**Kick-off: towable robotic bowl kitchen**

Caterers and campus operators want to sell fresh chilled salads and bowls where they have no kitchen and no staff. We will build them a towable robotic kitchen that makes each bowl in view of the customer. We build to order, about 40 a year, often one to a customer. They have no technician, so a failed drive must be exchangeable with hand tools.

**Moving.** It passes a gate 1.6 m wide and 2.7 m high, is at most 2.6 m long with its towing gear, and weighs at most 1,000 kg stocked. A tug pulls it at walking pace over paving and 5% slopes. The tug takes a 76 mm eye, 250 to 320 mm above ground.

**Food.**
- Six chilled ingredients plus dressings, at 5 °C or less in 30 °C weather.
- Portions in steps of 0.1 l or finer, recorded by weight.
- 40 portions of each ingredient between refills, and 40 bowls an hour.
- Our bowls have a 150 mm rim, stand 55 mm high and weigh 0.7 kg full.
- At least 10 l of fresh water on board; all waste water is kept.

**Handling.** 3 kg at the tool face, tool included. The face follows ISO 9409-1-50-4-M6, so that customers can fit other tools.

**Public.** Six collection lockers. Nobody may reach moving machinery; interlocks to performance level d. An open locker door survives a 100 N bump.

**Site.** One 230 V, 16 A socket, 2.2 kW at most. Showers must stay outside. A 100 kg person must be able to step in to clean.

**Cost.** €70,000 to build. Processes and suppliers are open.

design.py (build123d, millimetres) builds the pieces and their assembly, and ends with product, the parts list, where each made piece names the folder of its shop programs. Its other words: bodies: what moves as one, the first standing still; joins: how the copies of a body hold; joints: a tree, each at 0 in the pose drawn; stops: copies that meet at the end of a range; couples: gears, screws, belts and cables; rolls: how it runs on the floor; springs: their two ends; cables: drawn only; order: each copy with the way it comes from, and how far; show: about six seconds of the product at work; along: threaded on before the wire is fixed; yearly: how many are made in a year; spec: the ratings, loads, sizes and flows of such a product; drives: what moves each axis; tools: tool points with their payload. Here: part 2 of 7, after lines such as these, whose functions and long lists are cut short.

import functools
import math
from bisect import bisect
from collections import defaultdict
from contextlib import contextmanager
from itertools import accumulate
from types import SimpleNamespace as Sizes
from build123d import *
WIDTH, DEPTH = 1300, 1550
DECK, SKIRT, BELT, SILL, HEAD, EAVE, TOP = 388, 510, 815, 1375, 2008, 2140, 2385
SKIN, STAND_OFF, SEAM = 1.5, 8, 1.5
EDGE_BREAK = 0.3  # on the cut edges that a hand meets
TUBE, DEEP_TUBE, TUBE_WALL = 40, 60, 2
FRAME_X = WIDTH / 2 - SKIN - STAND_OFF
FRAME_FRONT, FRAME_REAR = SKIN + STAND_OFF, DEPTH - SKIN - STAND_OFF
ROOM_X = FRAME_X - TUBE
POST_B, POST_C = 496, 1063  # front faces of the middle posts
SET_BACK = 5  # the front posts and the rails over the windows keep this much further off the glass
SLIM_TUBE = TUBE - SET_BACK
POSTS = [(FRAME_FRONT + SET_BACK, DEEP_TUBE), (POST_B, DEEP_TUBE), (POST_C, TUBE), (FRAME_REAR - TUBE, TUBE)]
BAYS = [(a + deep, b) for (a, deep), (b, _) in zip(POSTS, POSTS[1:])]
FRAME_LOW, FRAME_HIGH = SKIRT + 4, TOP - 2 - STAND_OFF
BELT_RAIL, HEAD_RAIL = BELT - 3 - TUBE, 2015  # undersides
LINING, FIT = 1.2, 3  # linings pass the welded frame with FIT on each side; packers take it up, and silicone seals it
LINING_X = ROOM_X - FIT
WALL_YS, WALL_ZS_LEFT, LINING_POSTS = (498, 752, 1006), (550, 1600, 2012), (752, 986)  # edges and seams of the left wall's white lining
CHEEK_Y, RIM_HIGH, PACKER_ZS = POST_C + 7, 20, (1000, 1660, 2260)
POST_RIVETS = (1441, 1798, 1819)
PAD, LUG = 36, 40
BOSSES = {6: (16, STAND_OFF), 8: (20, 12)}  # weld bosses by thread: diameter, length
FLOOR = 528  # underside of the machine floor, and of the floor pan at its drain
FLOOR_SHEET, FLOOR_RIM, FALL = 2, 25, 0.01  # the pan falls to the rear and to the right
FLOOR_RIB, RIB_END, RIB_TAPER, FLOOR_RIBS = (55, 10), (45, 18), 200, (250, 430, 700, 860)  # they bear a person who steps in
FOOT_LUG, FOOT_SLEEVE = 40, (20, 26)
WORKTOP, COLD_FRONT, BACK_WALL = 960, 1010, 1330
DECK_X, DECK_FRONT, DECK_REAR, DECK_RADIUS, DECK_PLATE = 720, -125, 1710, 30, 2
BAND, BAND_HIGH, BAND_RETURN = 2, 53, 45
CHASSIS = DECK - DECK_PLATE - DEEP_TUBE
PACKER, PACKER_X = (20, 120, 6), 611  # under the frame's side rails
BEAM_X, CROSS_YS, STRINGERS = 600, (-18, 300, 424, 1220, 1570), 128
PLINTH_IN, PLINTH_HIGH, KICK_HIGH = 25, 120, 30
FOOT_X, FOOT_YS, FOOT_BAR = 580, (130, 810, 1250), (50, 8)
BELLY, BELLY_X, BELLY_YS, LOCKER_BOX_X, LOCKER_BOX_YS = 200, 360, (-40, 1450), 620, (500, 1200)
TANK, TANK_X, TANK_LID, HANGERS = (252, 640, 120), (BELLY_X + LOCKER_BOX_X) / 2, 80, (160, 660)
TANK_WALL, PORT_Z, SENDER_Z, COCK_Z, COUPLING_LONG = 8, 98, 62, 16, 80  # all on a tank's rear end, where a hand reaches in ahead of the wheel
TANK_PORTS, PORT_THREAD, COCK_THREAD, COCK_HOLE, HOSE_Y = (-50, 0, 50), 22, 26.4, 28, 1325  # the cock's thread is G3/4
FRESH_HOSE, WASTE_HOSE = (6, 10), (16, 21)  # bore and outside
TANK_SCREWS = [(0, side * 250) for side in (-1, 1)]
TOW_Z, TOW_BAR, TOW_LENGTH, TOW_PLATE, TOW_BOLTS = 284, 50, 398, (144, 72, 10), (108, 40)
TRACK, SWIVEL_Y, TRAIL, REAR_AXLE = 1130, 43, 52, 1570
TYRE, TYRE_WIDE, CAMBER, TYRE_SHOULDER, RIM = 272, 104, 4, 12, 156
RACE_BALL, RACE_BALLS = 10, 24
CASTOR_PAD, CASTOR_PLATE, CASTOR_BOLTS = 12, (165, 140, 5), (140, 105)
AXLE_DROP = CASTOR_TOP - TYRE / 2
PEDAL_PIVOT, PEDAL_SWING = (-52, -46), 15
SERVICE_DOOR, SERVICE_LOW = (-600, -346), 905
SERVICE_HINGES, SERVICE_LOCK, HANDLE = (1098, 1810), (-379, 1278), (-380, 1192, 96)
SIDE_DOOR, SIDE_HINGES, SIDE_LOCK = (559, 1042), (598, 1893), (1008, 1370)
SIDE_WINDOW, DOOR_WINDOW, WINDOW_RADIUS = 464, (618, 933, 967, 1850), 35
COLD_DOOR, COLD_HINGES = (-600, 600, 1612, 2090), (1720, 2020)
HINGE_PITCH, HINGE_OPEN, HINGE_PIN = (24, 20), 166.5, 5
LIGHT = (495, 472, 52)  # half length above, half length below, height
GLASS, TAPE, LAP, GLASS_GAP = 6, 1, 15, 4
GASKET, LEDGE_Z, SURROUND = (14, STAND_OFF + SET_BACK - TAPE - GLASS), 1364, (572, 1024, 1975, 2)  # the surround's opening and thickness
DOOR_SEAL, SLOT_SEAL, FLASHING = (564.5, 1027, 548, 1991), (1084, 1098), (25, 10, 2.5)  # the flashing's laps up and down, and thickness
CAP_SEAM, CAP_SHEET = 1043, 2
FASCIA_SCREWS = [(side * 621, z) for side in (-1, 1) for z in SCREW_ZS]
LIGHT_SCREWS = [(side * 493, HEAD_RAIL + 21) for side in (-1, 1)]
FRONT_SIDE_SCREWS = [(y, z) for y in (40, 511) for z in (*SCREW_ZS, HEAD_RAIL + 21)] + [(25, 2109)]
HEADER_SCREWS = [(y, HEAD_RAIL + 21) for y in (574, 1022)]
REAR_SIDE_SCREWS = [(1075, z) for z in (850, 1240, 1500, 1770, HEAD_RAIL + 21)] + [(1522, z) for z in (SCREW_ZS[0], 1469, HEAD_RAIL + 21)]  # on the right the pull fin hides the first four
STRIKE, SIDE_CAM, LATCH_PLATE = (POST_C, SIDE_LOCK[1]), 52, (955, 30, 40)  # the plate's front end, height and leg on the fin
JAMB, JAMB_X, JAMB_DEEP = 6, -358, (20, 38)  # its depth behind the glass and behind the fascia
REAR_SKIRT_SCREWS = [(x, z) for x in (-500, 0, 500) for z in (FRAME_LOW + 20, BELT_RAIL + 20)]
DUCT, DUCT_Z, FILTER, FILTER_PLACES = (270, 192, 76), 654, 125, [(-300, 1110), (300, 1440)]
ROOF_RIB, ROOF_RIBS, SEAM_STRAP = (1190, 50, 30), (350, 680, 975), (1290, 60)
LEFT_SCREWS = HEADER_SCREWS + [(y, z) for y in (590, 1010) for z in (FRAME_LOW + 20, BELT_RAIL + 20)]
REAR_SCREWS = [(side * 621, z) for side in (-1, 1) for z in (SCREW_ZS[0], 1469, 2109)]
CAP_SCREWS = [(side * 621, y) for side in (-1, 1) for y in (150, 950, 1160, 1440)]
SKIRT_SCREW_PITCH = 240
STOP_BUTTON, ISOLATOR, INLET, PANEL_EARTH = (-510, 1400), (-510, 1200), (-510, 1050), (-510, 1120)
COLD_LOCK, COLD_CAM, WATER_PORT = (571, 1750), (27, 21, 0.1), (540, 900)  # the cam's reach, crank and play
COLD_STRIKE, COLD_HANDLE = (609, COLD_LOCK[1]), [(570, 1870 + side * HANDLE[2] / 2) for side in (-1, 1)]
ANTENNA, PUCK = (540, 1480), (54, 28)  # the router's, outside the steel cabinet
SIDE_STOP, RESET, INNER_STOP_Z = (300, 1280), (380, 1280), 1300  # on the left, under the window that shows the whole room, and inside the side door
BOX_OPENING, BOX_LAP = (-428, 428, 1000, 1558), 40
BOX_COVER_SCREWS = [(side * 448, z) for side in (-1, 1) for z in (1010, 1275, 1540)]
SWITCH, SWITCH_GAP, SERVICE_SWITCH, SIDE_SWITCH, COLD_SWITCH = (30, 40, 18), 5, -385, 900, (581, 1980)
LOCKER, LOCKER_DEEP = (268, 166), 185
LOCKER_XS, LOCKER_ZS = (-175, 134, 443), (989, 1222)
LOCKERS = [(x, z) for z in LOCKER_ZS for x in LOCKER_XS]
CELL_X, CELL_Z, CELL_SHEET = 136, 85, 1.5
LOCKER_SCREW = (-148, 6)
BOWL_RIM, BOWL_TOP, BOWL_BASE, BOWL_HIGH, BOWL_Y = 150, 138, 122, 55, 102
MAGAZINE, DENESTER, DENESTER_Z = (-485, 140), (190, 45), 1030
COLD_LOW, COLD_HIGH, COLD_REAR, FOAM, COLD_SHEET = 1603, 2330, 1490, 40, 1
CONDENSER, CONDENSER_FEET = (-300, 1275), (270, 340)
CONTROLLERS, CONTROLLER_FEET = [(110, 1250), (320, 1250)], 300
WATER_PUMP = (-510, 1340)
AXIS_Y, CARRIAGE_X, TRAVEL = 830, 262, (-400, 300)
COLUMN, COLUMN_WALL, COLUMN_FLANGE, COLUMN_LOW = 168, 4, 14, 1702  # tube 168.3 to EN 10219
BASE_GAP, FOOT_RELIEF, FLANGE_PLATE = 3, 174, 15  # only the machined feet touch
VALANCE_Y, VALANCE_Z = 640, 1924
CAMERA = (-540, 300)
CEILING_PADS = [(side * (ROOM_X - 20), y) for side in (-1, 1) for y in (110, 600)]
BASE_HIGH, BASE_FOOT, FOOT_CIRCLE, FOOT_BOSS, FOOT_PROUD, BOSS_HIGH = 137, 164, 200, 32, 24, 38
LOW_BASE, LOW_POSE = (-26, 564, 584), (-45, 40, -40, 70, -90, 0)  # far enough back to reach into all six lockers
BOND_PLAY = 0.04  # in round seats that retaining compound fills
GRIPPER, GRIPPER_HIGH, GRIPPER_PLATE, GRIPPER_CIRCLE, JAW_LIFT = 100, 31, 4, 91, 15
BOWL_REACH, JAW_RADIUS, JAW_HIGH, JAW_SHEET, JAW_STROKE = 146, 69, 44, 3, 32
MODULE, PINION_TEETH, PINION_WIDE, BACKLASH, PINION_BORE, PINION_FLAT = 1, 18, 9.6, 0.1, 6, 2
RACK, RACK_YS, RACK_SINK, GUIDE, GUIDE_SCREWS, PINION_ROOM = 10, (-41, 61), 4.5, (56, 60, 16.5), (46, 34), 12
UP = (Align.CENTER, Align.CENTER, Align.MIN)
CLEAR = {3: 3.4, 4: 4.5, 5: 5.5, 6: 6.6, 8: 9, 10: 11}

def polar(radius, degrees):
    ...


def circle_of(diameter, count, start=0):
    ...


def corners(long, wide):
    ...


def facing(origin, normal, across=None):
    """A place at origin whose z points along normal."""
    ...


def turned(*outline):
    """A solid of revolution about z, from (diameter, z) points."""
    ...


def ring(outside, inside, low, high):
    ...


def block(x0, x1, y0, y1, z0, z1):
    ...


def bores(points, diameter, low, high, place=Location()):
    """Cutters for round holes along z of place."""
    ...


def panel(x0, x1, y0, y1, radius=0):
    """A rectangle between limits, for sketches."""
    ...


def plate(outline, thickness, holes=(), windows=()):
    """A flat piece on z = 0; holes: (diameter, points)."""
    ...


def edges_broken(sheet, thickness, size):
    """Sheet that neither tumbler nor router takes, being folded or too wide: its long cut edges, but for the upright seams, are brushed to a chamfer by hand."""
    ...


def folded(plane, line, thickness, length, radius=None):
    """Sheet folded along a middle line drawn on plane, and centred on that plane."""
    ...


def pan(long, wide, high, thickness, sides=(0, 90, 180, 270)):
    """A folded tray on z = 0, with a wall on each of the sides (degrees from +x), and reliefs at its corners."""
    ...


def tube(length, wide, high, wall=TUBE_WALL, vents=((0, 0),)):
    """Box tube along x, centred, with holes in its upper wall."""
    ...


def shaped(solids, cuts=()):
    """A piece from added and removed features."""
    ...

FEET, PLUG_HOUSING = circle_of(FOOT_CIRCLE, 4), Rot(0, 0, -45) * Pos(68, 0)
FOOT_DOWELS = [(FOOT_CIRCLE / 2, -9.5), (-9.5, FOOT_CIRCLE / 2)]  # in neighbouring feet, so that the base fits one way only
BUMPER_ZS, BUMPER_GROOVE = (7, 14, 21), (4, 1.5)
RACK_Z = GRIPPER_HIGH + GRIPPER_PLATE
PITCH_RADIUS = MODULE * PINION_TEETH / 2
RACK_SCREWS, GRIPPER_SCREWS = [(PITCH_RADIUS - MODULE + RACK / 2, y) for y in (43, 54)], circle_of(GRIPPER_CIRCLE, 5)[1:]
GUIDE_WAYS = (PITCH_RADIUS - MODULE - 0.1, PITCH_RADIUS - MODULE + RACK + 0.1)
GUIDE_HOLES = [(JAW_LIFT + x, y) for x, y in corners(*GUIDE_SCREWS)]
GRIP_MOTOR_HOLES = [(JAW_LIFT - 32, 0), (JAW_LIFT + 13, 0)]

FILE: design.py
def make_gripper_bumper():
    with BuildPart() as bumper:
        Torus(GRIPPER / 2 - BUMPER_GROOVE[1] + 1.9, 2)
    return bumper.part


def make_gripper_plate():
    return plate(Circle(GRIPPER / 2), GRIPPER_PLATE, [(CLEAR[3], GRIPPER_SCREWS), (3, GUIDE_HOLES + GRIP_MOTOR_HOLES), (8, [(JAW_LIFT, 0)])])


def make_grip_converter():
    return block(-12, 12, -10, 10, 0, 5)


def make_grip_motor():
    return shaped([block(-28, 9, -10, 10, -19, 0), block(-36, 17, -5, 5, -3, 0)], bores([(x - JAW_LIFT, y) for x, y in GRIP_MOTOR_HOLES], CLEAR[3], -3, 0) + bores([(0, 0)], 6.05, -8, 0))


def make_grip_motor_shaft():
    return shaped([ring(PINION_BORE - BOND_PLAY, 0, -8, GRIPPER_PLATE + RACK - 0.5)], [block(PINION_FLAT - BOND_PLAY / 2, 4, -3, 3, GRIPPER_PLATE, 20)])


def make_pinion():
    base, tip, root = PITCH_RADIUS * math.cos(math.radians(20)), PITCH_RADIUS + MODULE, PITCH_RADIUS - 1.25 * MODULE
    involute = lambda r: math.degrees(math.tan(math.acos(base / r)) - math.acos(base / r))
    half = lambda r: math.degrees((math.pi * MODULE / 2 - BACKLASH) / (2 * PITCH_RADIUS)) + involute(PITCH_RADIUS) - involute(max(r, base))
    flank = [base + (tip - base) * k / 4 for k in range(5)]
    with BuildPart() as pinion:
        with BuildSketch():
            with BuildLine():
                for k in range(PINION_TEETH):
                    a = 360 * k / PINION_TEETH
                    for side in (-1, 1):
                        Line(polar(root, a + side * half(base)), polar(base, a + side * half(base)))
                        Spline(*[polar(r, a + side * half(r)) for r in flank])
                    ThreePointArc(polar(tip, a - half(tip)), polar(tip, a), polar(tip, a + half(tip)))
                    ThreePointArc(polar(root, a + half(base)), polar(root, a + 180 / PINION_TEETH), polar(root, a + 360 / PINION_TEETH - half(base)))
            make_face()
        extrude(amount=PINION_WIDE)
        add(shaped([ring(PINION_BORE, 0, 0, RACK)], [block(PINION_FLAT, 4, -3, 3, 0, RACK)]), mode=Mode.SUBTRACT)
    return pinion.part


RACK_GAPS = [k * math.pi * MODULE for k in range(-12, 3)]


def make_rack():
    """About the pinion's axis."""
    slope, half = math.tan(math.radians(20)), math.pi * MODULE / 4 + BACKLASH / 2
    with BuildPart() as rack:
        add(block(PITCH_RADIUS - MODULE, PITCH_RADIUS - MODULE + RACK, *RACK_YS, 0, RACK))
        with BuildSketch():
            with Locations(*[(PITCH_RADIUS, y) for y in RACK_GAPS]):
                Polygon((-1.5, -half - 1.5 * slope), (1.25, 1.25 * slope - half), (1.25, half - 1.25 * slope), (-1.5, half + 1.5 * slope), align=None)
        extrude(amount=RACK, mode=Mode.SUBTRACT)
        add(bores(RACK_SCREWS, CLEAR[4], 0, RACK) + bores(RACK_SCREWS, 7.5, 0, RACK_SINK), mode=Mode.SUBTRACT)
    return rack.part


def make_rack_guide():
    long, wide, high = GUIDE
    near, far = GUIDE_WAYS
    with BuildPart() as guide:
        Box(long, wide, high, align=UP)
        fillet(guide.edges().filter_by(Axis.Z), 3)
        add([block(side * near, side * far, -wide, wide, 0, RACK + 0.2) for side in (-1, 1)] + [block(-near, near, -PINION_ROOM, PINION_ROOM, 0, RACK + 0.2)], mode=Mode.SUBTRACT)
        add(bores(corners(*GUIDE_SCREWS), CLEAR[3], 0, high), mode=Mode.SUBTRACT)
    return guide.part


JAW_WRAP = (-52, 55)


def make_jaw():
    """Foot, neck and a curve that cradles the bowl."""
    middle, foot, bend = JAW_RADIUS + JAW_SHEET / 2, RACK_Z + RACK + JAW_SHEET / 2, 1.5 * JAW_SHEET
    start, end = [Vector(polar(middle, a)) + Vector(0, BOWL_REACH) for a in JAW_WRAP]
    knee = start - Vector(polar(12, JAW_WRAP[0] + 90))
    with BuildPart() as jaw:
        with BuildSketch(Plane.YZ):
            with BuildLine():
                FilletPolyline((RACK_YS[1], foot), (knee.X, foot), knee, start, radius=bend)
                ThreePointArc(start, (middle, BOWL_REACH), end)
            trace(line_width=JAW_SHEET)
        extrude(amount=JAW_HIGH / 2, both=True)
        add(bores(RACK_SCREWS, CLEAR[4], foot - 2, foot + 2), mode=Mode.SUBTRACT)
    return jaw.part


def make_jaw_lip():
    with BuildPart() as lip:
        with BuildSketch():
            with BuildLine():
                CenterArc((0, 0), JAW_RADIUS + 4.5, JAW_WRAP[0], JAW_WRAP[1] - JAW_WRAP[0])
            trace(line_width=9)
        extrude(amount=JAW_SHEET, dir=(0, 0, 1))
    return lip.part


# ================================================================ chassis
DECK_IN = DECK_X - BAND
LONG_TUBE = DECK_REAR - DECK_FRONT - 2 * (BAND + TUBE)
PLINTH_X, PLINTH_YS = WIDTH / 2 - PLINTH_IN, (PLINTH_IN, DEPTH - PLINTH_IN)
TANK_Y = sum(LOCKER_BOX_YS) / 2
TANK_END = TANK[1] / 2
FRESH_WAYS, WASTE_WAYS, SENDER_WAY = [(x - TANK_X, HOSE_Y) for x in TANK_PORTS[:2]], [(x + TANK_X, HOSE_Y) for x in TANK_PORTS], (390, HOSE_Y)
DECK_WAY, DECK_WAYS = 28, [*FRESH_WAYS, *WASTE_WAYS, SENDER_WAY]
HANGER, HANGER_POINTS = 16, [(side * TANK_X + x, TANK_Y + y) for side in (-1, 1) for x, y in corners(*HANGERS)]  # welded under the deck, with their box as the jig


def make_chassis_end_tube():
    return tube(2 * (DECK_IN - DECK_RADIUS), TUBE, DEEP_TUBE)


def make_chassis_long_tube():
    return tube(LONG_TUBE, TUBE, DEEP_TUBE)


def make_chassis_cross_tube():
    return tube(2 * BEAM_X - TUBE, TUBE, DEEP_TUBE)


def make_chassis_stringer():
    """Two carry the pedestal."""
    return tube(CROSS_YS[3] - CROSS_YS[2] - TUBE, TUBE, DEEP_TUBE)


def make_deck_plate(edge_break=EDGE_BREAK):
    return edges_broken(plate(panel(-DECK_IN, DECK_IN, DECK_FRONT + BAND, DECK_REAR - BAND, DECK_RADIUS - BAND), DECK_PLATE, [(DECK_WAY, DECK_WAYS), (8, [LOW_BASE[:2]])]), DECK_PLATE, edge_break)


def make_castor_pad():
    return plate(panel(-88, 88, -75, 75, 8), CASTOR_PAD, [(10, corners(*CASTOR_BOLTS))])


def make_belly_box(edge_break=EDGE_BREAK):
    long = BELLY_YS[1] - BELLY_YS[0]
    bolts = bores([(x, TOW_Z - BELLY + z) for x, z in corners(*TOW_BOLTS)], CLEAR[8], long / 2 - 3, long / 2 + 1, Location(Plane.XZ))
    return edges_broken(shaped([pan(2 * BELLY_X, long, CHASSIS - BELLY, SKIN)], bolts + bores(corners(600, 1300), 10, 0, SKIN)), SKIN, edge_break)


def make_belly_lug():
    return plate(panel(-LUG / 2, LUG / 2, -LUG, 0), 8)


def make_tank_box():
    """Once the hoses and the sender's plug are off, four screws let it down with its tank, which then slides out under the chassis to be scrubbed."""
    long, high = LOCKER_BOX_YS[1] - LOCKER_BOX_YS[0], CHASSIS - BELLY
    rear = [block(-70, 70, long / 2 - 3, long / 2, SENDER_Z - 12, high), facing((0, long / 2, SKIN + COCK_Z), (0, 1, 0)) * ring(COCK_HOLE, 0, -2, 0)]
    return shaped([pan(LOCKER_BOX_X - BELLY_X, long, high, SKIN)], rear + bores([(0, 0)], 10, 0, SKIN) + bores(corners(*HANGERS), CLEAR[8], 0, SKIN) + bores(TANK_SCREWS, CLEAR[6], 0, SKIN))


def make_tank_hanger():
    return shaped([ring(HANGER, 0, 0, DECK - DECK_PLATE - BELLY - SKIN)], [ring(8, 0, 0, 30)])


def make_tow_block():
    """As deep as the cross tube, so that both its walls take the drawbar's moment."""
    top = CHASSIS - TOW_Z
    return shaped([block(-80, 80, top - 80, top, 0, TUBE)], bores(corners(*TOW_BOLTS), 8, TUBE - 20, TUBE))


def make_drawbar_plate():
    long, high, thick = TOW_PLATE
    return plate(panel(-long / 2, long / 2, -high / 2, high / 2, 10), thick, [(CLEAR[8], corners(*TOW_BOLTS))])


def make_drawbar():
    return tube(TOW_LENGTH, TOW_BAR, TOW_BAR, 3)


def make_drawbar_end():
    return plate(panel(-TOW_BAR / 2, TOW_BAR / 2, -TOW_BAR / 2, TOW_BAR / 2, 5), 6)


def make_tow_eye():
    with BuildPart() as eye:
        with Locations(Location((0, 0, 62), (90, 0, 0))):
            Torus(49, 11)
        Cylinder(10, 12, align=UP)
    return eye.part


def make_end_band(edge_break=EDGE_BREAK):
    x, back = DECK_X - BAND / 2, DECK_RADIUS + BAND_RETURN
    return edges_broken(folded(Plane.XY, [(-x, back), (-x, BAND / 2), (x, BAND / 2), (x, back)], BAND, BAND_HIGH, DECK_RADIUS - BAND), BAND, edge_break)


def make_side_band():
    long = DECK_REAR - DECK_FRONT - 2 * (DECK_RADIUS + BAND_RETURN) - 1
    return plate(panel(-long / 2, long / 2, -BAND_HIGH / 2, BAND_HIGH / 2), BAND)


def plinth(long):
    """Mitred at both ends; its outer face looks to -y."""
    with BuildPart() as piece:
        add(tube(long, DEEP_TUBE, PLINTH_HIGH))
        with BuildSketch():
            Polygon((-long / 2 - 5, -DEEP_TUBE / 2 - 5), (long / 2 + 5, -DEEP_TUBE / 2 - 5), (long / 2 - DEEP_TUBE - 5, DEEP_TUBE / 2 + 5), (DEEP_TUBE + 5 - long / 2, DEEP_TUBE / 2 + 5), align=None)
        extrude(amount=PLINTH_HIGH, both=True, mode=Mode.INTERSECT)
    return piece.part


def make_plinth_end():
    return plinth(2 * PLINTH_X)


def make_plinth_side():
    return plinth(PLINTH_YS[1] - PLINTH_YS[0])


def make_frame_packer():
    wide, long, thick = PACKER
    return block(-wide / 2, wide / 2, -long / 2, long / 2, 0, thick)


def make_end_kick_strip():
    return plate(panel(-PLINTH_X - 1, PLINTH_X + 1, -KICK_HIGH / 2, KICK_HIGH / 2), 1)


def make_side_kick_strip():
    long = PLINTH_YS[1] - PLINTH_YS[0] - 0.4
    return plate(panel(-long / 2, long / 2, -KICK_HIGH / 2, KICK_HIGH / 2), 1)


PEDESTAL_HIGH, PEDESTAL_WAY, PEDESTAL_HOLE = LOW_BASE[2] - BASE_GAP - DECK, 60, 250


def make_pedestal():
    return shaped([ring(COLUMN, COLUMN - 2 * COLUMN_WALL, 0, PEDESTAL_HIGH)], [facing((0, 0, PEDESTAL_WAY), (0, 1, 0)) * ring(SMALL_GROMMET, 0, 0, COLUMN)])


def flange_blank():
    with BuildPart() as flange:
        with BuildSketch():
            Circle(COLUMN / 2 + 9)
            for angle in (0, 90):
                SlotCenterToCenter(FOOT_CIRCLE, FOOT_BOSS, rotation=angle)
            Circle(COLUMN / 2 + 0.1, mode=Mode.SUBTRACT)  # cut to each lot of tube as measured
        extrude(amount=FLANGE_PLATE)
    return flange.part


def make_arm_flange():
    """Its seat is faced, and its holes are drilled, after welding."""
    return shaped([flange_blank()], [ring(250, FOOT_RELIEF - 2, COLUMN_FLANGE, FLANGE_PLATE), *bores(FEET, 8, 0, FLANGE_PLATE), *bores(FOOT_DOWELS, 4, 0, FLANGE_PLATE)])


def make_pedestal_cover():
    """Two halves close the floor round the pedestal, bedded in silicone."""
    with BuildPart() as cover:
        with BuildSketch():
            Circle(PEDESTAL_HOLE / 2 + 20)
            Circle(COLUMN / 2 + 0.5, mode=Mode.SUBTRACT)
            add(panel(-200, 200, -200, 0.2), mode=Mode.SUBTRACT)
        extrude(amount=LINING)
    return cover.part


def tank_port(x, z):
    return facing((x, TANK_END, z), (0, 1, 0))


def make_tank():
    """With a vented screw lid that a hand passes and two inserts in its floor; in its rear end the hoses' ports, a level sender, and the cock's port at floor level."""
    wide, long, high = TANK
    with BuildPart() as tank:
        Box(wide, long, high, align=UP)
        fillet(tank.edges().filter_by(Axis.Z), 20)
        add(bores([(0, TANK_LID)], 140, high, high + 25) + [tank_port(0, SENDER_Z) * block(-16, 16, -6, 6, 0, 15)])
        add([block(TANK_WALL - wide / 2, wide / 2 - TANK_WALL, TANK_WALL - long / 2, long / 2 - TANK_WALL, 4, high - 4)] + bores([(0, TANK_LID)], 8, high - 5, high + 25), mode=Mode.SUBTRACT)
        add([tank_port(x, PORT_Z) * ring(PORT_THREAD, 0, -TANK_WALL, 0) for x in TANK_PORTS] + [tank_port(0, COCK_Z) * ring(COCK_THREAD, 0, -TANK_WALL, 0)], mode=Mode.SUBTRACT)
        add(bores(TANK_SCREWS, 20, 0, 14))
        add(bores(TANK_SCREWS, 6, 0, 10), mode=Mode.SUBTRACT)
    return tank.part


def make_waste_coupling():
    """Both halves shut when they part."""
    tail, bore = WASTE_HOSE[0], 0.75 * WASTE_HOSE[0]
    return turned((bore, -TANK_WALL), (PORT_THREAD, -TANK_WALL), (PORT_THREAD, 0), (30, 0), (30, 8), (26, 8), (26, 34), (30, 34), (30, 55), (tail, 55), (tail, COUPLING_LONG), (bore, COUPLING_LONG))


COCK_AT = Pos(0, 62, 0)  # the plug, on the cock's axis along y


def make_drain_cock():
    along = facing((0, 0, 0), (0, 1, 0))
    body = along * turned((20, -TANK_WALL), (COCK_THREAD, -TANK_WALL), (COCK_THREAD, 42), (35, 44), (35, 80), (COCK_THREAD, 82), (COCK_THREAD, 100), (20, 100))
    room = [ring(25.06, 0, -11.55, 11.55), ring(8.06, 0, 11, 24), block(-2, 12, -2, 12, 21, 24)]
    return shaped([body, COCK_AT * ring(22, 0, 11, 24)], [COCK_AT * cut for cut in room])


def make_drain_cock_plug():
    """Shut."""
    plug = [ring(25, 0, -11.5, 11.5), ring(8, 0, 11, 27), block(0, 9, -2, 2, 21.1, 24.5), block(0, 50, -5, 5, 24.2, 27)]
    return shaped(plug, [facing((0, 0, 0), (1, 0, 0)) * ring(20, 0, -13, 13)])


# ---------------------------------------------------------------- castors; origin on the plate's top face
FORK_X, FORK_SHEET, RACE = 57, 4, 140


def castor_plate():
    long, wide, thick = CASTOR_PLATE
    return Pos(0, 0, -thick) * plate(panel(-long / 2, long / 2, -wide / 2, wide / 2, 14), thick, [(CLEAR[10], corners(*CASTOR_BOLTS))])


def fork(top, leg, axle_y):
    """Two legs under a bridge, with the axle bolt between them."""
    with BuildPart() as piece:
        with BuildSketch(Plane.YZ):
            Polygon(*leg, align=None)
            with Locations((axle_y, -AXLE_DROP)):
                Circle(22)
        extrude(amount=FORK_X + FORK_SHEET, both=True)
        add(block(-FORK_X, FORK_X, -150, 150, -300, top - FORK_SHEET), mode=Mode.SUBTRACT)
        axle = facing((0, axle_y, -AXLE_DROP), (1, 0, 0))
        add(axle * ring(20, 0, -FORK_X - 20, FORK_X + 20))
        with BuildSketch(*[Plane(axle).offset(side * (FORK_X + FORK_SHEET + 5)) for side in (-1, 1)]):
            RegularPolygon(15, 6, major_radius=False)
        extrude(amount=5, both=True)
    return piece.part


def make_swivel_plate():
    balls = [Pos(x, y, -11) * Solid.make_sphere(RACE_BALL / 2) for x, y in circle_of(RACE - 12, RACE_BALLS)]
    return shaped([castor_plate(), *balls, turned((0, -5), (RACE - 10, -5), (RACE - 10, -11), (RACE, -14), (RACE, -17), (40, -17), (40, -27), (60, -27), (60, -31), (0, -31))])


def make_swivel_fork():
    leg = [(-46, -27), (62, -27), (TRAIL + 22, -AXLE_DROP), (TRAIL - 21, -AXLE_DROP - 6), (TRAIL - 38, -105), (-12, -66), (-46, -56)]
    race = turned((40.1, -17.1), (RACE - 6, -17.1), (RACE - 6, -21), (RACE + 2, -23), (RACE + 2, -26.9), (RACE - 20, -27.5), (61, -27.5), (61, -26.9), (40.1, -26.9))
    pivot = facing((0, *PEDAL_PIVOT), (1, 0, 0))
    lugs = [block(side * 40.2, side * FORK_X, -60, -44, -54, -29) for side in (-1, 1)]
    return shaped([shaped([fork(-27, leg, TRAIL)], [ring(61, 0, -32, -20)]), race, *lugs, pivot * ring(8, 0, -FORK_X, FORK_X)])


def make_brake_pedal():
    y, z = PEDAL_PIVOT
    with BuildPart() as pedal:
        with BuildSketch(Plane.YZ):
            Polygon((y + 8, z + 7), (y - 24, z + 7), (y - 62, z - 16), (y - 62, z - 20), (y - 30, z - 30), (y - 22, z - 30), (y - 22, z - 9), (y + 8, z - 9), align=None)
            with Locations(PEDAL_PIVOT):
                Circle(4.03, mode=Mode.SUBTRACT)
        extrude(amount=40, both=True)
    return pedal.part


def make_fixed_fork():
    return shaped([castor_plate(), fork(-5, [(-30, -5), (56, -5), (56, -78), (22, -AXLE_DROP + 20), (22, -AXLE_DROP), (-22, -AXLE_DROP), (-30, -70)], 0)])


def make_wheel_rim():
    half = [(20.1, FORK_X - 0.2), (34, FORK_X - 0.2), (34, 46), (58, 46), (58, 8), (RIM - 32, 8), (RIM - 24, 34), (RIM - 4, 42), (RIM, 42), (RIM, 36), (RIM - 16, 30)]
    with BuildPart() as rim:
        add(turned(*half, *[(d, -z) for d, z in reversed(half)]))
        with BuildSketch():
            with PolarLocations(45, 5):
                RegularPolygon(6.5, 6, major_radius=False)
        extrude(amount=16, both=True)
    return rim.part


def make_tyre():
    """A nearly flat tread, which a round shoulder blends into each wall."""
    side, crown = TYRE_WIDE / 2, TYRE / 2
    with BuildPart() as tyre:
        with BuildSketch(Plane.XZ) as outline:
            with BuildLine():
                Polyline((RIM / 2, 42), (RIM / 2, 36), (RIM / 2 - 8, 30), (RIM / 2 - 8, -30), (RIM / 2, -36), (RIM / 2, -42))
                for way in (-1, 1):
                    ThreePointArc((RIM / 2, way * 42), (crown - 26, way * side), (crown - CAMBER, way * (side - 5)))
                ThreePointArc((crown - CAMBER, side - 5), (crown, 0), (crown - CAMBER, 5 - side))
            make_face()
            fillet(outline.vertices().filter_by_position(Axis.X, crown - CAMBER - 1, crown - CAMBER + 1), TYRE_SHOULDER)
        revolve(axis=Axis.Z)
    return tyre.part


# ================================================================ frame and linings
SKIRT_SCREWS = [(side * SKIRT_SCREW_PITCH / 2, 0) for side in (-1, 1)]
LOCKER_FLOOR = LOCKER_ZS[0] - CELL_Z - CELL_SHEET
CELL_SCREWS = [(side * 70, FRAME_FRONT + TUBE / 2) for side in (-1, 1)]
FOOT_SCREWS_FRONT, FOOT_SCREWS_REAR = [[(side * FOOT_X, y) for side in (-1, 1) for y in ys] for ys in (FOOT_YS[:-1], FOOT_YS[-1:])]
PAD_HOLES = [(0, side * HINGE_PITCH[1] / 2) for side in (-1, 1)]
FLOOR_WAYS = [(0, 1080), (-540, 1440), (-345, 200)]  # cable grommets
DRAIN, FLOOR_DRAIN, WORKTOP_DRAIN, COLD_DRAIN, TUNDISH = 16.2, (540, 975), (540, 1120), (520, 1365), WASTE_WAYS[2]  # all run to the waste tank
DRAIN_TAIL, TRAP_DROP, GULLY, GULLY_TAIL, TUNDISH_ZS = 70, 150, (40, 70), (45, -55), (-30, 117)
MACHINE_FLOOR_WAYS = [*FLOOR_WAYS[:2], *FRESH_WAYS, WASTE_WAYS[0]]
PAN_YS = (FRAME_FRONT + TUBE + FIT, COLD_FRONT - 0.3)
FALLING = Location(Plane((LINING_X, PAN_YS[1], FLOOR), x_dir=(1, 0, -FALL), z_dir=(FALL, FALL, 1))) * Pos(-LINING_X, -PAN_YS[1], 0)  # the floor pan's underside
GROMMET, SMALL_GROMMET, THICK_SHEET = 28, 14, 4.5
CONDENSER_SCREWS = [(CONDENSER[0] + x, CONDENSER[1] + y) for x, y in corners(*CONDENSER_FEET)]
CONTROLLER_SCREWS = [(x, y + side * CONTROLLER_FEET / 2) for x, y in CONTROLLERS for side in (-1, 1)]


def make_deep_post():
    return tube(FRAME_HIGH - FRAME_LOW, DEEP_TUBE, TUBE)

POST_RIVET_HOLES = [facing((z - (FRAME_LOW + FRAME_HIGH) / 2, -DEEP_TUBE / 2, 8.5), (0, -1, 0)) for z in POST_RIVETS]


def make_front_post():
    return tube(FRAME_HIGH - FRAME_LOW, DEEP_TUBE, SLIM_TUBE)


def make_corner_post():
    return shaped([make_front_post()], [place * ring(3.1, 0, -TUBE_WALL, 0) for place in POST_RIVET_HOLES])


def make_window_rail():
    return tube(BAYS[0][1] - BAYS[0][0], SLIM_TUBE, SLIM_TUBE)


def make_long_weld_boss():
    return ring(BOSSES[6][0], 6, 0, STAND_OFF + SET_BACK)


def make_deep_tapped_pad():
    return plate(panel(-11, 11, -20, 20), STAND_OFF + SET_BACK, [(4, PAD_HOLES)])


def make_post_rivet():
    return turned((0, -5), (3.12, -5), (3.12, 0), (6.3, 0), (4, 0.8), (0, 0.8))


def make_lining_post():
    return tube(HEAD_RAIL - BELT_RAIL - TUBE, TUBE, TUBE)


def make_post():
    return tube(FRAME_HIGH - FRAME_LOW, TUBE, TUBE)


def make_cross_rail():
    return tube(2 * ROOM_X, TUBE, TUBE, vents=SKIRT_SCREWS)


def make_locker_rail():
    return tube(2 * ROOM_X, TUBE, TUBE, vents=[(x + a, 0) for x in LOCKER_XS for a, _ in CELL_SCREWS])


def make_side_rail(bay):
    return tube(BAYS[bay][1] - BAYS[bay][0], TUBE, TUBE, vents=SKIRT_SCREWS)


def make_foot_bar():
    return plate(panel(-ROOM_X, ROOM_X, -FOOT_BAR[0] / 2, FOOT_BAR[0] / 2), FOOT_BAR[1], [(CLEAR[8], [(-FOOT_X, 0), (FOOT_X, 0)])])


def make_tapped_pad():
    return plate(panel(-11, 11, -20, 20, 1), STAND_OFF, [(4, PAD_HOLES)])


def make_foot_lug():
    """About its screw."""
    return plate(panel(ROOM_X - FOOT_X - FOOT_LUG, ROOM_X - FOOT_X, -FOOT_BAR[0] / 2, FOOT_BAR[0] / 2), FOOT_BAR[1], [(CLEAR[8], [(0, 0)])])


def make_foot_sleeve():
    """Takes a foot screw through the floor pan, which is welded tight round it."""
    return ring(FOOT_SLEEVE[0], CLEAR[8], 0, FOOT_SLEEVE[1])


def make_floor_rib():
    """Its ends pass over the plinth, and stand plumb when its top has the floor's fall."""
    (deep, thick), (long, shallow) = FLOOR_RIB, RIB_END
    half = [(ROOM_X, 0), (ROOM_X, -shallow), (ROOM_X - long, -shallow), (ROOM_X - RIB_TAPER, -deep)]
    outline = [(-x, z) for x, z in half] + [(x - 0.1, z) for x, z in half[::-1]]
    return plate(Face(Wire.make_polygon([(x - FALL * z, z) for x, z in outline])), thick)


def make_floor_pan():
    """Its corners are welded and dressed."""
    front, rear = PAN_YS
    ways = ((FOOT_SLEEVE[0] + 0.3, FOOT_SCREWS_FRONT), (PEDESTAL_HOLE, [LOW_BASE[:2]]), (GROMMET, FLOOR_WAYS[2:]), (GULLY[0] + 0.2, [FLOOR_DRAIN]))
    return shaped([Pos(0, (front + rear) / 2) * pan(2 * LINING_X, rear - front, FLOOR_RIM, FLOOR_SHEET)], [hole for d, points in ways for hole in bores(points, d, 0, FLOOR_SHEET)])


def make_floor_seal():
    """Between the pan's rim and the linings, and the rail under the side door."""
    (front, rear), low, high = PAN_YS, FLOOR_RIM - 11, FLOOR_RIM - 5
    bead = [block(-LINING_X - 1.5, LINING_X + 1.5, front - 1.5, rear, low, high), block(LINING_X, ROOM_X - 0.3, POST_B + 24, rear, low, high)]
    return shaped(bead, [block(-LINING_X, LINING_X, front, rear, low, high)])


def make_machine_floor():
    rear = FRAME_REAR - TUBE - FIT
    ways = ((CLEAR[8], FOOT_SCREWS_REAR + CONDENSER_SCREWS), (GROMMET, MACHINE_FLOOR_WAYS), (CLEAR[6], CONTROLLER_SCREWS), (DRAIN, [TUNDISH]))
    return shaped([Pos(0, (COLD_FRONT + rear) / 2) * pan(2 * LINING_X, rear - COLD_FRONT, 20, LINING, (0, 90, 180))], [hole for d, points in ways for hole in bores(points, d, 0, LINING)])


def make_worktop():
    low, front, top = FLOOR + LINING, COLD_FRONT + LINING / 2, WORKTOP - LINING / 2
    sheet = folded(Plane.YZ, [(front, low), (front, top), (BACK_WALL + LINING, top)], LINING, 2 * LINING_X)
    corners_of_pan = [block(side * (LINING_X - 4), side * LINING_X, COLD_FRONT - 1, COLD_FRONT + 5, low, low + 22) for side in (-1, 1)]
    return shaped([sheet], corners_of_pan + bores([WORKTOP_DRAIN], DRAIN, top - 1, top + 1))


def make_worktop_rim():
    """With the cheeks and the back wall it makes the worktop a basin under the outlets and nozzles."""
    x, front = LINING_X - LINING / 2, COLD_FRONT + 3.2
    return folded(Plane.XY, [(-x, CHEEK_Y), (-x, front), (x, front), (x, CHEEK_Y)], LINING, RIM_HIGH)


def make_cheek():
    return plate(panel(CHEEK_Y, BACK_WALL, WORKTOP, COLD_LOW), LINING)


def make_lining_packer():
    return plate(panel(-13, 13, -30, 30, 2), FIT)


def wall_lining(row):
    return plate(panel(WALL_YS[0], WALL_YS[1] - SEAM, WALL_ZS_LEFT[row] + SEAM, WALL_ZS_LEFT[row + 1]), LINING)


def make_lower_lining():
    return wall_lining(0)


def make_upper_lining():
    return wall_lining(1)


LINING_LOW = WALL_ZS_LEFT[0] + SEAM


def make_lining_strip():
    return plate(panel(WALL_YS[-1], CHEEK_Y - 1, LINING_LOW, WALL_ZS_LEFT[-1]), LINING)


def make_front_lining():
    return plate(panel(-LINING_X, LINING_X, LINING_LOW, LOCKER_FLOOR - TUBE + 10), LINING)


def window_lining(side, end, ways=()):
    """Under a side window, with a ledge that reaches out between the posts to the glass."""
    (front, rear), x = BAYS[0], side * (ROOM_X - LINING / 2)
    sheet = Pos(0, (front + rear) / 2) * folded(Plane.XZ, [(x, LINING_LOW), (x, LEDGE_Z), (side * (FRAME_X - FIT), LEDGE_Z)], LINING, rear - front - 2 * FIT)
    laps = [block(x - LINING / 2, x + LINING / 2, front - 14, end, LINING_LOW, LEDGE_Z - 5)]
    return shaped([sheet, *laps], bores(ways, SMALL_GROMMET, x - 1, x + 1, Location(Plane.YZ)))


def make_left_window_lining():
    return window_lining(-1, WALL_YS[0] - SEAM, [SIDE_STOP, RESET])


def make_right_window_lining():
    return window_lining(1, POST_B + 18)


def make_worktop_side():
    """Shuts the machine room off beside the side door."""
    return plate(panel(COLD_FRONT + LINING, CHEEK_Y - 1, FLOOR + 22, WORKTOP - 4), LINING)


def make_post_seal():
    """Between a middle post and the skin: the condenser's air stays behind it."""
    return block(*SLOT_SEAL, FRAME_LOW, EAVE - FLASHING[1] - 1, -STAND_OFF, 0)


def make_roof_baffle():
    """Carries the posts' seals on over the cold store."""
    x, top, low = WIDTH / 2 - CAP_SHEET, TOP - CAP_SHEET, EAVE + 1 + FLASHING[0]
    half = [(x - 3, top), (x, top - 3), (x, low), (FRAME_X, low), (FRAME_X, FRAME_HIGH), (ROOM_X, FRAME_HIGH), (ROOM_X, COLD_HIGH)]
    return plate(Face(Wire.make_polygon([(-a, z) for a, z in half] + half[::-1])), SLOT_SEAL[1] - SLOT_SEAL[0])


def make_fascia_seal():
    """Shuts the slot behind the locker fascia, along the locker rail and up the corner post."""
    low = LOCKER_FLOOR - 18
    return shaped([block(JAMB_X + JAMB, ROOM_X + 3, SKIN, FRAME_FRONT, low, low + 12), block(ROOM_X + 2.5, ROOM_X + 11.5, SKIN, POSTS[0][0], low, SILL - LAP - 2)])


def make_drain():
    return turned((12, 0.8), (38, 0.8), (40, 0), (16, 0), (16, -DRAIN_TAIL), (12, -DRAIN_TAIL))


def make_drain_trap():
    """Under a drain."""
    top, low = 20 - DRAIN_TAIL, 25 - TRAP_DROP
    return turned((15.9, top), (32, top), (32, low), (16, low), (16, -TRAP_DROP), (12, -TRAP_DROP), (12, low + 3), (26, low + 3), (26, -DRAIN_TAIL), (15.9, -DRAIN_TAIL))


def make_floor_gully():
    (wide, deep), (long, z) = GULLY, GULLY_TAIL
    tail = facing((0, 0, z), (0, 1, 0))
    slots = [block(x - 1.5, x + 1.5, -11, 11, -2, 0) for x in (-9, -3, 3, 9)]
    return shaped([ring(wide, 0, -deep, 0), tail * ring(16, 0, 0, long)], [ring(wide - 4, 0, z - 6, -2), tail * ring(12, 0, 0, long), *slots])


def make_tundish():
    """The cold store's water falls through 30 of open air into its trap."""
    low, high = TUNDISH_ZS
    body = turned((12, low), (16, low), (16, 0), (40, 0), (40, 92), (16, 92), (16, high), (12, high), (12, 85), (35, 85), (35, 25), (12, 4))
    return shaped([body], [block(-25, 25, -12, 12, 55, 85)])


PUMP_SCREWS = [(0, side * 42) for side in (-1, 1)]
WATER_PUMP_SCREWS = [(WATER_PUMP[0], WATER_PUMP[1] + a) for _, a in PUMP_SCREWS]
WALL_WAYS, CEILING_WAY = [(-560, 1578), (560, 1578)], (SERVICE_SWITCH, 75)


def make_back_wall():
    return plate(panel(-LINING_X, LINING_X, WORKTOP, COLD_LOW), LINING, [(CLEAR[6], WATER_PUMP_SCREWS), (GROMMET, WALL_WAYS), (10, [(WATER_PUMP[0], WATER_PUMP[1] + a) for a in (-12, 12)])])


CEILING_SCREWS = [(x + a, y) for x, y in CEILING_PADS for _, a in PAD_HOLES]
CAMERA_SCREWS = [(0, side * 51) for side in (-1, 1)]


def make_ceiling():
    """The ceiling, with the splash cover of the overhead axis folded down at its rear."""
    top, front = HEAD_RAIL - LINING / 2, VALANCE_Y + LINING / 2
    sheet = folded(Plane.YZ, [(FRAME_FRONT + 15, top), (front, top), (front, VALANCE_Z + LINING / 2), (AXIS_Y - 99, VALANCE_Z + LINING / 2)], LINING, 2 * LINING_X)
    z = (HEAD_RAIL - 3, HEAD_RAIL + 1)
    return shaped([sheet], bores(CEILING_SCREWS, CLEAR[4], *z) + bores([(CAMERA[0], CAMERA[1] + y) for _, y in CAMERA_SCREWS], CLEAR[4], *z) + bores([CAMERA], 10, *z) + bores([CEILING_WAY], SMALL_GROMMET, *z))


def make_shelf():
    return folded(Plane.YZ, [(COLD_FRONT + LINING / 2, -24), (COLD_FRONT + LINING / 2, -LINING / 2), (BACK_WALL, -LINING / 2)], LINING, 180)


def make_shelf_stile():
    return plate(panel(0, 30, WORKTOP, 1516), 6)


MAGAZINE_POSTS, POST_HIGH = [(side * 60, -108) for side in (-1, 1)], DENESTER_Z - LOCKER_FLOOR  # in front, out of the jaws' way


def make_magazine_base():
    return plate(panel(-85, 85, FRAME_FRONT + 10 - MAGAZINE[1], 85, 10), 3, [(16.2, MAGAZINE_POSTS)])


def make_magazine_post():
    return shaped([ring(16, 0, 0, POST_HIGH)], [ring(6, 0, POST_HIGH - 16, POST_HIGH)])


def make_denester():
    """Holds the stack by its lowest rim, between four guide rods, and drops one bowl at a time."""
    wide, high = DENESTER
    body = [plate(panel(-wide / 2, wide / 2, -wide / 2, wide / 2, 25), high), plate(panel(-75, 75, -118, -80, 6), 6, [(CLEAR[6], MAGAZINE_POSTS)])]
    return shaped(body + bores(circle_of(BOWL_RIM + 12, 4, 45), 8, high, 260), [ring(BOWL_TOP + 4, 0, 0, high), ring(BOWL_RIM + 3, 0, 20, high)])


def bowl(high):
    top = high - BOWL_HIGH
    outside = [(0, 0), (BOWL_BASE - 8, 0), (BOWL_BASE, 5), (BOWL_TOP - 1, BOWL_HIGH - 3), *([(BOWL_RIM, BOWL_HIGH - 3)] if top else [(BOWL_RIM, high - 3)]), (BOWL_RIM, high)]
    return turned(*outside, (BOWL_TOP - 2, high), (BOWL_BASE - 2, top + 6), (BOWL_BASE - 9, top + 1), (0, top + 1))


def make_bowl():
    return bowl(BOWL_HIGH)


def make_bowl_stack():
    return bowl(280)


def make_sleeve(long):
    """Lines a hole of 40; its flange lies on z = 0."""
    return turned((34, -long), (39.8, -long), (39.8, 0), (46, 0), (46, 2), (34, 2))


def make_grommet(hole, sheet):
    bore = round(0.78 * hole)
    return turned((bore, -3), (hole - 1, -3), (hole + 1.6, 0), (hole, 0), (hole, sheet), (hole + 6, sheet), (hole + 6, sheet + 2), (bore, sheet + 2))


# ================================================================ skins; drawn with y as height over the floor, and z outward
SIDE_FROM, SIDE_TO = SKIN + 0.3, DEPTH - SKIN - 0.3


def hinge_holes(pin, heights, side):
    return [(pin + side * HINGE_PITCH[0] / 2, z + a) for z in heights for _, a in PAD_HOLES]


SERVICE_PIN, SIDE_PIN, COLD_PIN = SERVICE_DOOR[0] - SEAM / 2, SIDE_DOOR[0] - SEAM / 2, COLD_DOOR[0]


def skirt(start, end, holes=()):
    """A channel that slides over the belt rail and under the bottom rail."""
    middle, flange, low, high = (start + end) / 2, end - start - 150, SKIRT, BELT - SEAM
    with BuildPart() as piece:
        add(Pos(middle, 0) * folded(Plane.YZ, [(low + SKIN / 2, -20), (low + SKIN / 2, SKIN / 2), (high - SKIN / 2, SKIN / 2), (high - SKIN / 2, -40)], SKIN, flange))
        add([block(start, end, low + 6, high - 6, 0, SKIN), block(start, start + 73, low, high, 0, SKIN), block(end - 73, end, low, high, 0, SKIN)])
        with BuildSketch(Plane((middle, high, -STAND_OFF - TUBE / 2), x_dir=(1, 0, 0), z_dir=(0, -1, 0))):
            with Locations(*SKIRT_SCREWS):
                SlotCenterToCenter(14, 4.8)
        extrude(amount=SKIN, mode=Mode.SUBTRACT)
        if holes:
            add(bores(holes, CLEAR[4], 0, SKIN), mode=Mode.SUBTRACT)
    return piece.part


def make_front_skirt(edge_break=EDGE_BREAK):
    return edges_broken(skirt(-WIDTH / 2, WIDTH / 2), SKIN, edge_break)


def make_rear_skirt():
    """Comes off from outside. The condenser draws through the grille before its duct, and its air leaves by the other."""
    with BuildPart() as skirt:
        add(plate(panel(-WIDTH / 2, WIDTH / 2, SKIRT, BELT - SEAM), SKIN, [(7, REAR_SKIRT_SCREWS)]))
        with BuildSketch():
            with Locations((-CONDENSER[0], DUCT_Z)), GridLocations(12, 0, 21, 1):
                SlotOverall(DUCT[1] - 12, 8, rotation=90)
            with Locations((CONDENSER[0], DUCT_Z)), GridLocations(12, 0, 35, 1):
                SlotOverall(DUCT[1] - 12, 8, rotation=90)
        extrude(amount=SKIN, mode=Mode.SUBTRACT)
    return skirt.part


def make_condenser_duct():
    wide, high, deep = DUCT
    return shaped([pan(wide, high, deep, SKIN)], [block(-120, 120, 12 - high / 2, high / 2 - 12, 0, SKIN)])


def make_right_skirt(edge_break=EDGE_BREAK):
    return edges_broken(skirt(SIDE_FROM, SIDE_DOOR[0] - SEAM, hinge_holes(SIDE_PIN, SIDE_HINGES[:1], -1)), SKIN, edge_break)


def make_left_skirt(edge_break=EDGE_BREAK):
    return edges_broken(skirt(SEAM - SIDE_DOOR[0], -SIDE_FROM), SKIN, edge_break)


def make_rear_side_skirt(edge_break=EDGE_BREAK):
    half = (SIDE_TO - SIDE_DOOR[1] - SEAM) / 2
    return edges_broken(skirt(-half, half), SKIN, edge_break)


def make_locker_fascia():
    openings = [panel(x - LOCKER[0] / 2, x + LOCKER[0] / 2, z - LOCKER[1] / 2, z + LOCKER[1] / 2, 5) for x, z in LOCKERS]
    door = panel(SERVICE_DOOR[0] - SEAM, SERVICE_DOOR[1] + SEAM, SERVICE_LOW - SEAM, SILL + 50, 18)
    screws = FASCIA_SCREWS + [(x + LOCKER_SCREW[0], z + LOCKER_SCREW[1]) for x, z in LOCKERS]
    return plate(panel(-WIDTH / 2, WIDTH / 2, BELT, SILL), SKIN, [(7, screws), (CLEAR[4], hinge_holes(SERVICE_PIN, SERVICE_HINGES[:1], -1))], openings + [door])


def make_light_fascia():
    above, below, high = LIGHT
    notch = Face(Wire.make_polygon([(-above, EAVE), (-below, EAVE - high), (below, EAVE - high), (above, EAVE)]))
    return plate(panel(-WIDTH / 2, WIDTH / 2, HEAD, EAVE), SKIN, [(7, LIGHT_SCREWS)], [notch])


def make_diffuser():
    return plate(panel(-LIGHT[0] - 15, LIGHT[0] + 15, EAVE - LIGHT[2] - 15, EAVE), 3)


def make_diffuser_tape():
    """Along the diffuser's lower edge and up both its ends."""
    x, low = LIGHT[0] + LAP, EAVE - LIGHT[2] - LAP
    return shaped([block(-x, x, low, EAVE, -TAPE, 0)], [block(LAP - 1 - x, x - LAP + 1, low + LAP - 1, EAVE, -TAPE, 0)])


def make_hinge_stile():
    return plate(panel(-WIDTH / 2, SERVICE_DOOR[0] - SEAM, SILL + 1, HEAD - 1), SKIN, [(CLEAR[4], hinge_holes(SERVICE_PIN, SERVICE_HINGES[1:], -1))])


def window_panel(holes):
    return plate(panel(SIDE_FROM, SIDE_DOOR[0] - SEAM, BELT, EAVE), SKIN, [(7, FRONT_SIDE_SCREWS), *holes], [panel(-100, SIDE_WINDOW, SILL, HEAD, WINDOW_RADIUS)])


def make_right_window_panel():
    return window_panel([(CLEAR[4], hinge_holes(SIDE_PIN, SIDE_HINGES[1:], -1))])


def make_left_window_panel():
    return window_panel([(22.5, [SIDE_STOP, RESET])])


def make_door_header():
    return plate(panel(*SIDE_DOOR, HEAD, EAVE), SKIN, [(7, HEADER_SCREWS)])


def make_left_middle_panel():
    return plate(panel(*SIDE_DOOR, SKIRT, EAVE), SKIN, [(7, LEFT_SCREWS)])


def make_rear_side_panel():
    return plate(panel(SIDE_DOOR[1] + SEAM, SIDE_TO, BELT, EAVE), SKIN, [(7, [*REAR_SIDE_SCREWS, STRIKE])])


def make_rear_panel(edge_break=EDGE_BREAK):
    holes = [(7, [*REAR_SCREWS, COLD_STRIKE]), (CLEAR[4], hinge_holes(COLD_PIN, COLD_HINGES, -1)), (22.5, [STOP_BUTTON, ISOLATOR, WATER_PORT, ANTENNA]), (46, [INLET]), (7, BOX_COVER_SCREWS)]
    return edges_broken(plate(panel(-WIDTH / 2, WIDTH / 2, BELT, EAVE), SKIN, holes, [panel(*COLD_DOOR, 10), panel(*BOX_OPENING, 10)]), SKIN, edge_break)


def box_cover(thickness, windows):
    x0, x1, z0, z1 = BOX_OPENING
    return plate(panel(x0 - BOX_LAP, x1 + BOX_LAP, z0 - BOX_LAP / 2, z1 + BOX_LAP / 2, 8), thickness, [(7, BOX_COVER_SCREWS)], windows)


def make_box_cover():
    """Over the electrics; a filter fan blows in below, and the air leaves by a filter above."""
    return box_cover(SKIN, [Pos(*at) * panel(-FILTER / 2, FILTER / 2, -FILTER / 2, FILTER / 2) for at in FILTER_PLACES])


def make_cover_gasket():
    return box_cover(SKIN, [panel(*BOX_OPENING, 10)])


def make_filter(deep):
    """A louvred hood that snaps into the cover."""
    half, hood = FILTER / 2, FILTER / 2 + 12
    louvres = [block(8 - half, half - 8, z - 3, z + 3, 3, 8) for z in range(-48, 49, 12)]
    barbs = [block(-20, 20, side * (half - 1), side * (half + 0.6), -SKIN - 3, -SKIN) for side in (-1, 1)]
    return shaped([plate(panel(-hood, hood, -hood, hood, 6), 8), block(0.2 - half, half - 0.2, 0.2 - half, half - 0.2, -deep, 0), *barbs], louvres)


def roof(start, end, closed):
    """Upside down, with y to the front. Its corners are welded shut, and its screws are bedded in sealant."""
    middle = (start + end) / 2
    return shaped([Pos(0, -middle) * pan(WIDTH, end - start, TOP - EAVE - 1, CAP_SHEET, (0, closed, 180))], bores([(x, -y) for x, y in CAP_SCREWS if start < y < end], 7, 0, CAP_SHEET))


def make_front_cap(edge_break=EDGE_BREAK):
    return edges_broken(roof(0, CAP_SEAM - SEAM / 2, 90), CAP_SHEET, edge_break)


def make_rear_cap(edge_break=EDGE_BREAK):
    return edges_broken(roof(CAP_SEAM + SEAM / 2, DEPTH, 270), CAP_SHEET, edge_break)


def make_roof_rib():
    long, wide, high = ROOF_RIB
    half = (wide - CAP_SHEET) / 2
    return folded(Plane.YZ, [(-half, high), (-half, CAP_SHEET / 2), (half, CAP_SHEET / 2), (half, high)], CAP_SHEET, long)


def make_seam_strap():
    """Laps the roof's seam from below, with a sealing tape to each cap."""
    long, wide = SEAM_STRAP
    return plate(panel(-long / 2, long / 2, -wide / 2, wide / 2, 3), CAP_SHEET)


def make_seam_seal():
    """Fills the seam between the caps, over the roof and down both sides, where its flange laps both from within."""
    x, inner, top = (WIDTH - CAP_SHEET) / 2, WIDTH / 2 - CAP_SHEET, TOP - CAP_SHEET / 2
    web = folded(Plane.XZ, [(-x, EAVE + 1), (-x, top), (x, top), (x, EAVE + 1)], CAP_SHEET, SEAM)
    return shaped([web] + [block(side * (inner - FLASHING[2]), side * inner, -LAP, LAP, EAVE + 1 + FLASHING[0], TOP - 6) for side in (-1, 1)])


def make_eave_flashing():
    """Bonded over the skins' upper edges, it fills the slit under the caps and rises behind their walls, so that run-off stays outside."""
    up, down, thick = FLASHING
    inset = lambda by, low, high: block(by - WIDTH / 2, WIDTH / 2 - by, by, DEPTH - by, low, high)
    room = [inset(CAP_SHEET + thick, EAVE - down, EAVE + 1 + up), block(-LIGHT[0] - LAP - 1, LIGHT[0] + LAP + 1, 0, 10, EAVE - down, EAVE)]
    return shaped([inset(SKIN, EAVE - down, EAVE), inset(0, EAVE, EAVE + 1), inset(CAP_SHEET, EAVE + 1, EAVE + 1 + up)], room)


FRONT_GLASS = (SERVICE_DOOR[1] + 3, WIDTH / 2 - SKIN - GLASS_GAP, SILL - LAP, HEAD + LAP)
SIDE_GLASS = (SKIN + TAPE + GLASS + GLASS_GAP, SIDE_WINDOW + LAP, SILL - LAP, HEAD + LAP)
DOOR_GLASS = (DOOR_WINDOW[0] - LAP, DOOR_WINDOW[1] + LAP, DOOR_WINDOW[2] - LAP, DOOR_WINDOW[3] + LAP)


def make_glass(limits):
    return block(*limits, -TAPE - GLASS, -TAPE)


def make_tape(limits):
    return block(limits[0], limits[1], 0, LAP - 1, -TAPE, 0)


def make_tape_frame(limits, open_end=False):
    """About the pane's middle, along every edge that laps the skin."""
    x, y, wide = (limits[1] - limits[0]) / 2, (limits[3] - limits[2]) / 2, LAP - 1
    return shaped([block(-x, x, -y, y, -TAPE, 0)], [block(-x if open_end else wide - x, x - wide, wide - y, y - wide, -TAPE, 0)])


def make_glazing_gasket():
    """Between a pane and the post or jamb behind it, as squeezed."""
    wide, thick = GASKET
    return block(0, wide, SILL - LAP, HEAD_RAIL - 3, -TAPE - GLASS - thick, -TAPE - GLASS)


def make_ledge_seal():
    front, rear = BAYS[0][0] + FIT, SIDE_GLASS[1]
    return block((front - rear) / 2, (rear - front) / 2, LEDGE_Z - 4, LEDGE_Z + 4, -STAND_OFF - FIT, -TAPE - GLASS)


def make_corner_seal():
    """The soft joint between the front pane and the right one."""
    x, y = WIDTH / 2 - SKIN - TAPE, SKIN + TAPE
    return shaped([block(FRONT_GLASS[1], x, y, y + GLASS, *FRONT_GLASS[2:]), block(x - GLASS, x, y + GLASS, SIDE_GLASS[0], *FRONT_GLASS[2:])])


def make_setting_block():
    """Carries a pane's weight, so that the tape only holds it in."""
    return plate(panel(-40, 40, -12, 0, 1), GLASS)


# ---------------------------------------------------------------- doors
HANDLE_HOLES = [(HANDLE[0], HANDLE[1] + side * HANDLE[2] / 2) for side in (-1, 1)]
DOOR_STILES = ((DOOR_SEAL[0] + 0.5, DOOR_GLASS[0] - GLASS_GAP), (DOOR_GLASS[1] + GLASS_GAP, DOOR_GLASS[1] + GLASS_GAP + 32))
FIN_BAR, LOCK_LONG, CAM = (25, 10), 16, 4


def make_service_door_plate():
    with BuildPart() as door:
        add(plate(panel(*SERVICE_DOOR, SERVICE_LOW, SILL + 50, 16.5), SKIN, [(CLEAR[4], hinge_holes(SERVICE_PIN, SERVICE_HINGES[:1], 1) + HANDLE_HOLES), (19.2, [SERVICE_LOCK])]))
        add(block(*SERVICE_DOOR, SILL, SILL + 60, 0, SKIN), mode=Mode.SUBTRACT)
    return door.part


def make_service_door_pane():
    x, z = SERVICE_LOCK
    holes = [(5, hinge_holes(SERVICE_PIN, SERVICE_HINGES, 1) + HANDLE_HOLES)]
    return plate(panel(SERVICE_DOOR[0] + 1, SERVICE_DOOR[1] - 1, SERVICE_LOW + 6, HEAD - 2, 10), GLASS, holes, [panel(x - 22, x + 70, z - 22, z + 50, 8)])


def make_hinge_shim():
    return plate(panel(-10, 10, -18, 18, 2), SKIN, [(CLEAR[4], PAD_HOLES)])


def hinge_leaf(side, knuckles):
    """The pin stands HINGE_PIN over the mounting face, along y."""
    pin = Location((0, 0, HINGE_PIN), (-90, 0, 0))
    leaf = plate(panel(*sorted((side * 4.8, side * 19)), -18, 18, 1.5), 4, [(CLEAR[4], [(side * HINGE_PITCH[0] / 2, y) for _, y in PAD_HOLES])])
    return [leaf] + [part for a, b in knuckles for part in (pin * ring(9, 0, a, b), block(side * 0.5, side * 6.5, a, b, 0, 4))], pin


def make_fixed_leaf():
    parts, pin = hinge_leaf(-1, [(-18, -7.1), (7.1, 18)])
    return shaped([*parts, pin * ring(4, 0, -8, 8)])


def make_moving_leaf():
    parts, pin = hinge_leaf(1, [(-7, 7)])
    return shaped(parts, [pin * ring(4.06, 0, -8, 8)])


def make_lock_barrel():
    """On the door's outer face."""
    quadrant = [block(-2, 12, -2, 12, -LOCK_LONG, 3 - LOCK_LONG)]
    return shaped([turned((12.06, 2.5), (20, 2.5), (22, 0), (19, 0), (19, 0.1 - LOCK_LONG), (12.06, 0.1 - LOCK_LONG))], quadrant)


def make_lock_plug():
    ends = [block(0, 9, -2, 2, -LOCK_LONG, 2.9 - LOCK_LONG), block(-4, 4, -4, 4, 0.1 - LOCK_LONG - CAM, -LOCK_LONG)]
    plug = turned((0, 3.2), (15, 3.2), (15, 2.6), (12, 2.6), (12, -LOCK_LONG), (0, -LOCK_LONG))
    return shaped([plug, *ends], [block(-0.8, 0.8, -4.5, 4.5, -6, 4), ring(6, 0, -LOCK_LONG - CAM, 6 - LOCK_LONG)])


def make_lock_cam(grip, reach, crank=25, play=0.8):
    """grip: the thickness that it hooks behind."""
    low, high = -LOCK_LONG - CAM / 2, -grip - play - CAM / 2
    slant = 10 * (high - low < 2 * CAM)
    with BuildPart() as cam:
        add(folded(Plane.XZ, [(-10, low), (crank - slant, low), (crank, high), (reach, high)], CAM, 20, 2))
        add(block(-4.05, 4.05, -4.05, 4.05, low - CAM, low + CAM), mode=Mode.SUBTRACT)
        with BuildSketch(Plane.YZ.offset(crank - 5)):  # ramps that draw the door in
            for side in (-1, 1):
                Polygon(*[(side * y, high + z) for y, z in ((2, CAM / 2), (10, -0.8), (10, CAM / 2))][::side], align=None)
        extrude(amount=reach - crank + 5, mode=Mode.SUBTRACT)
    return cam.part
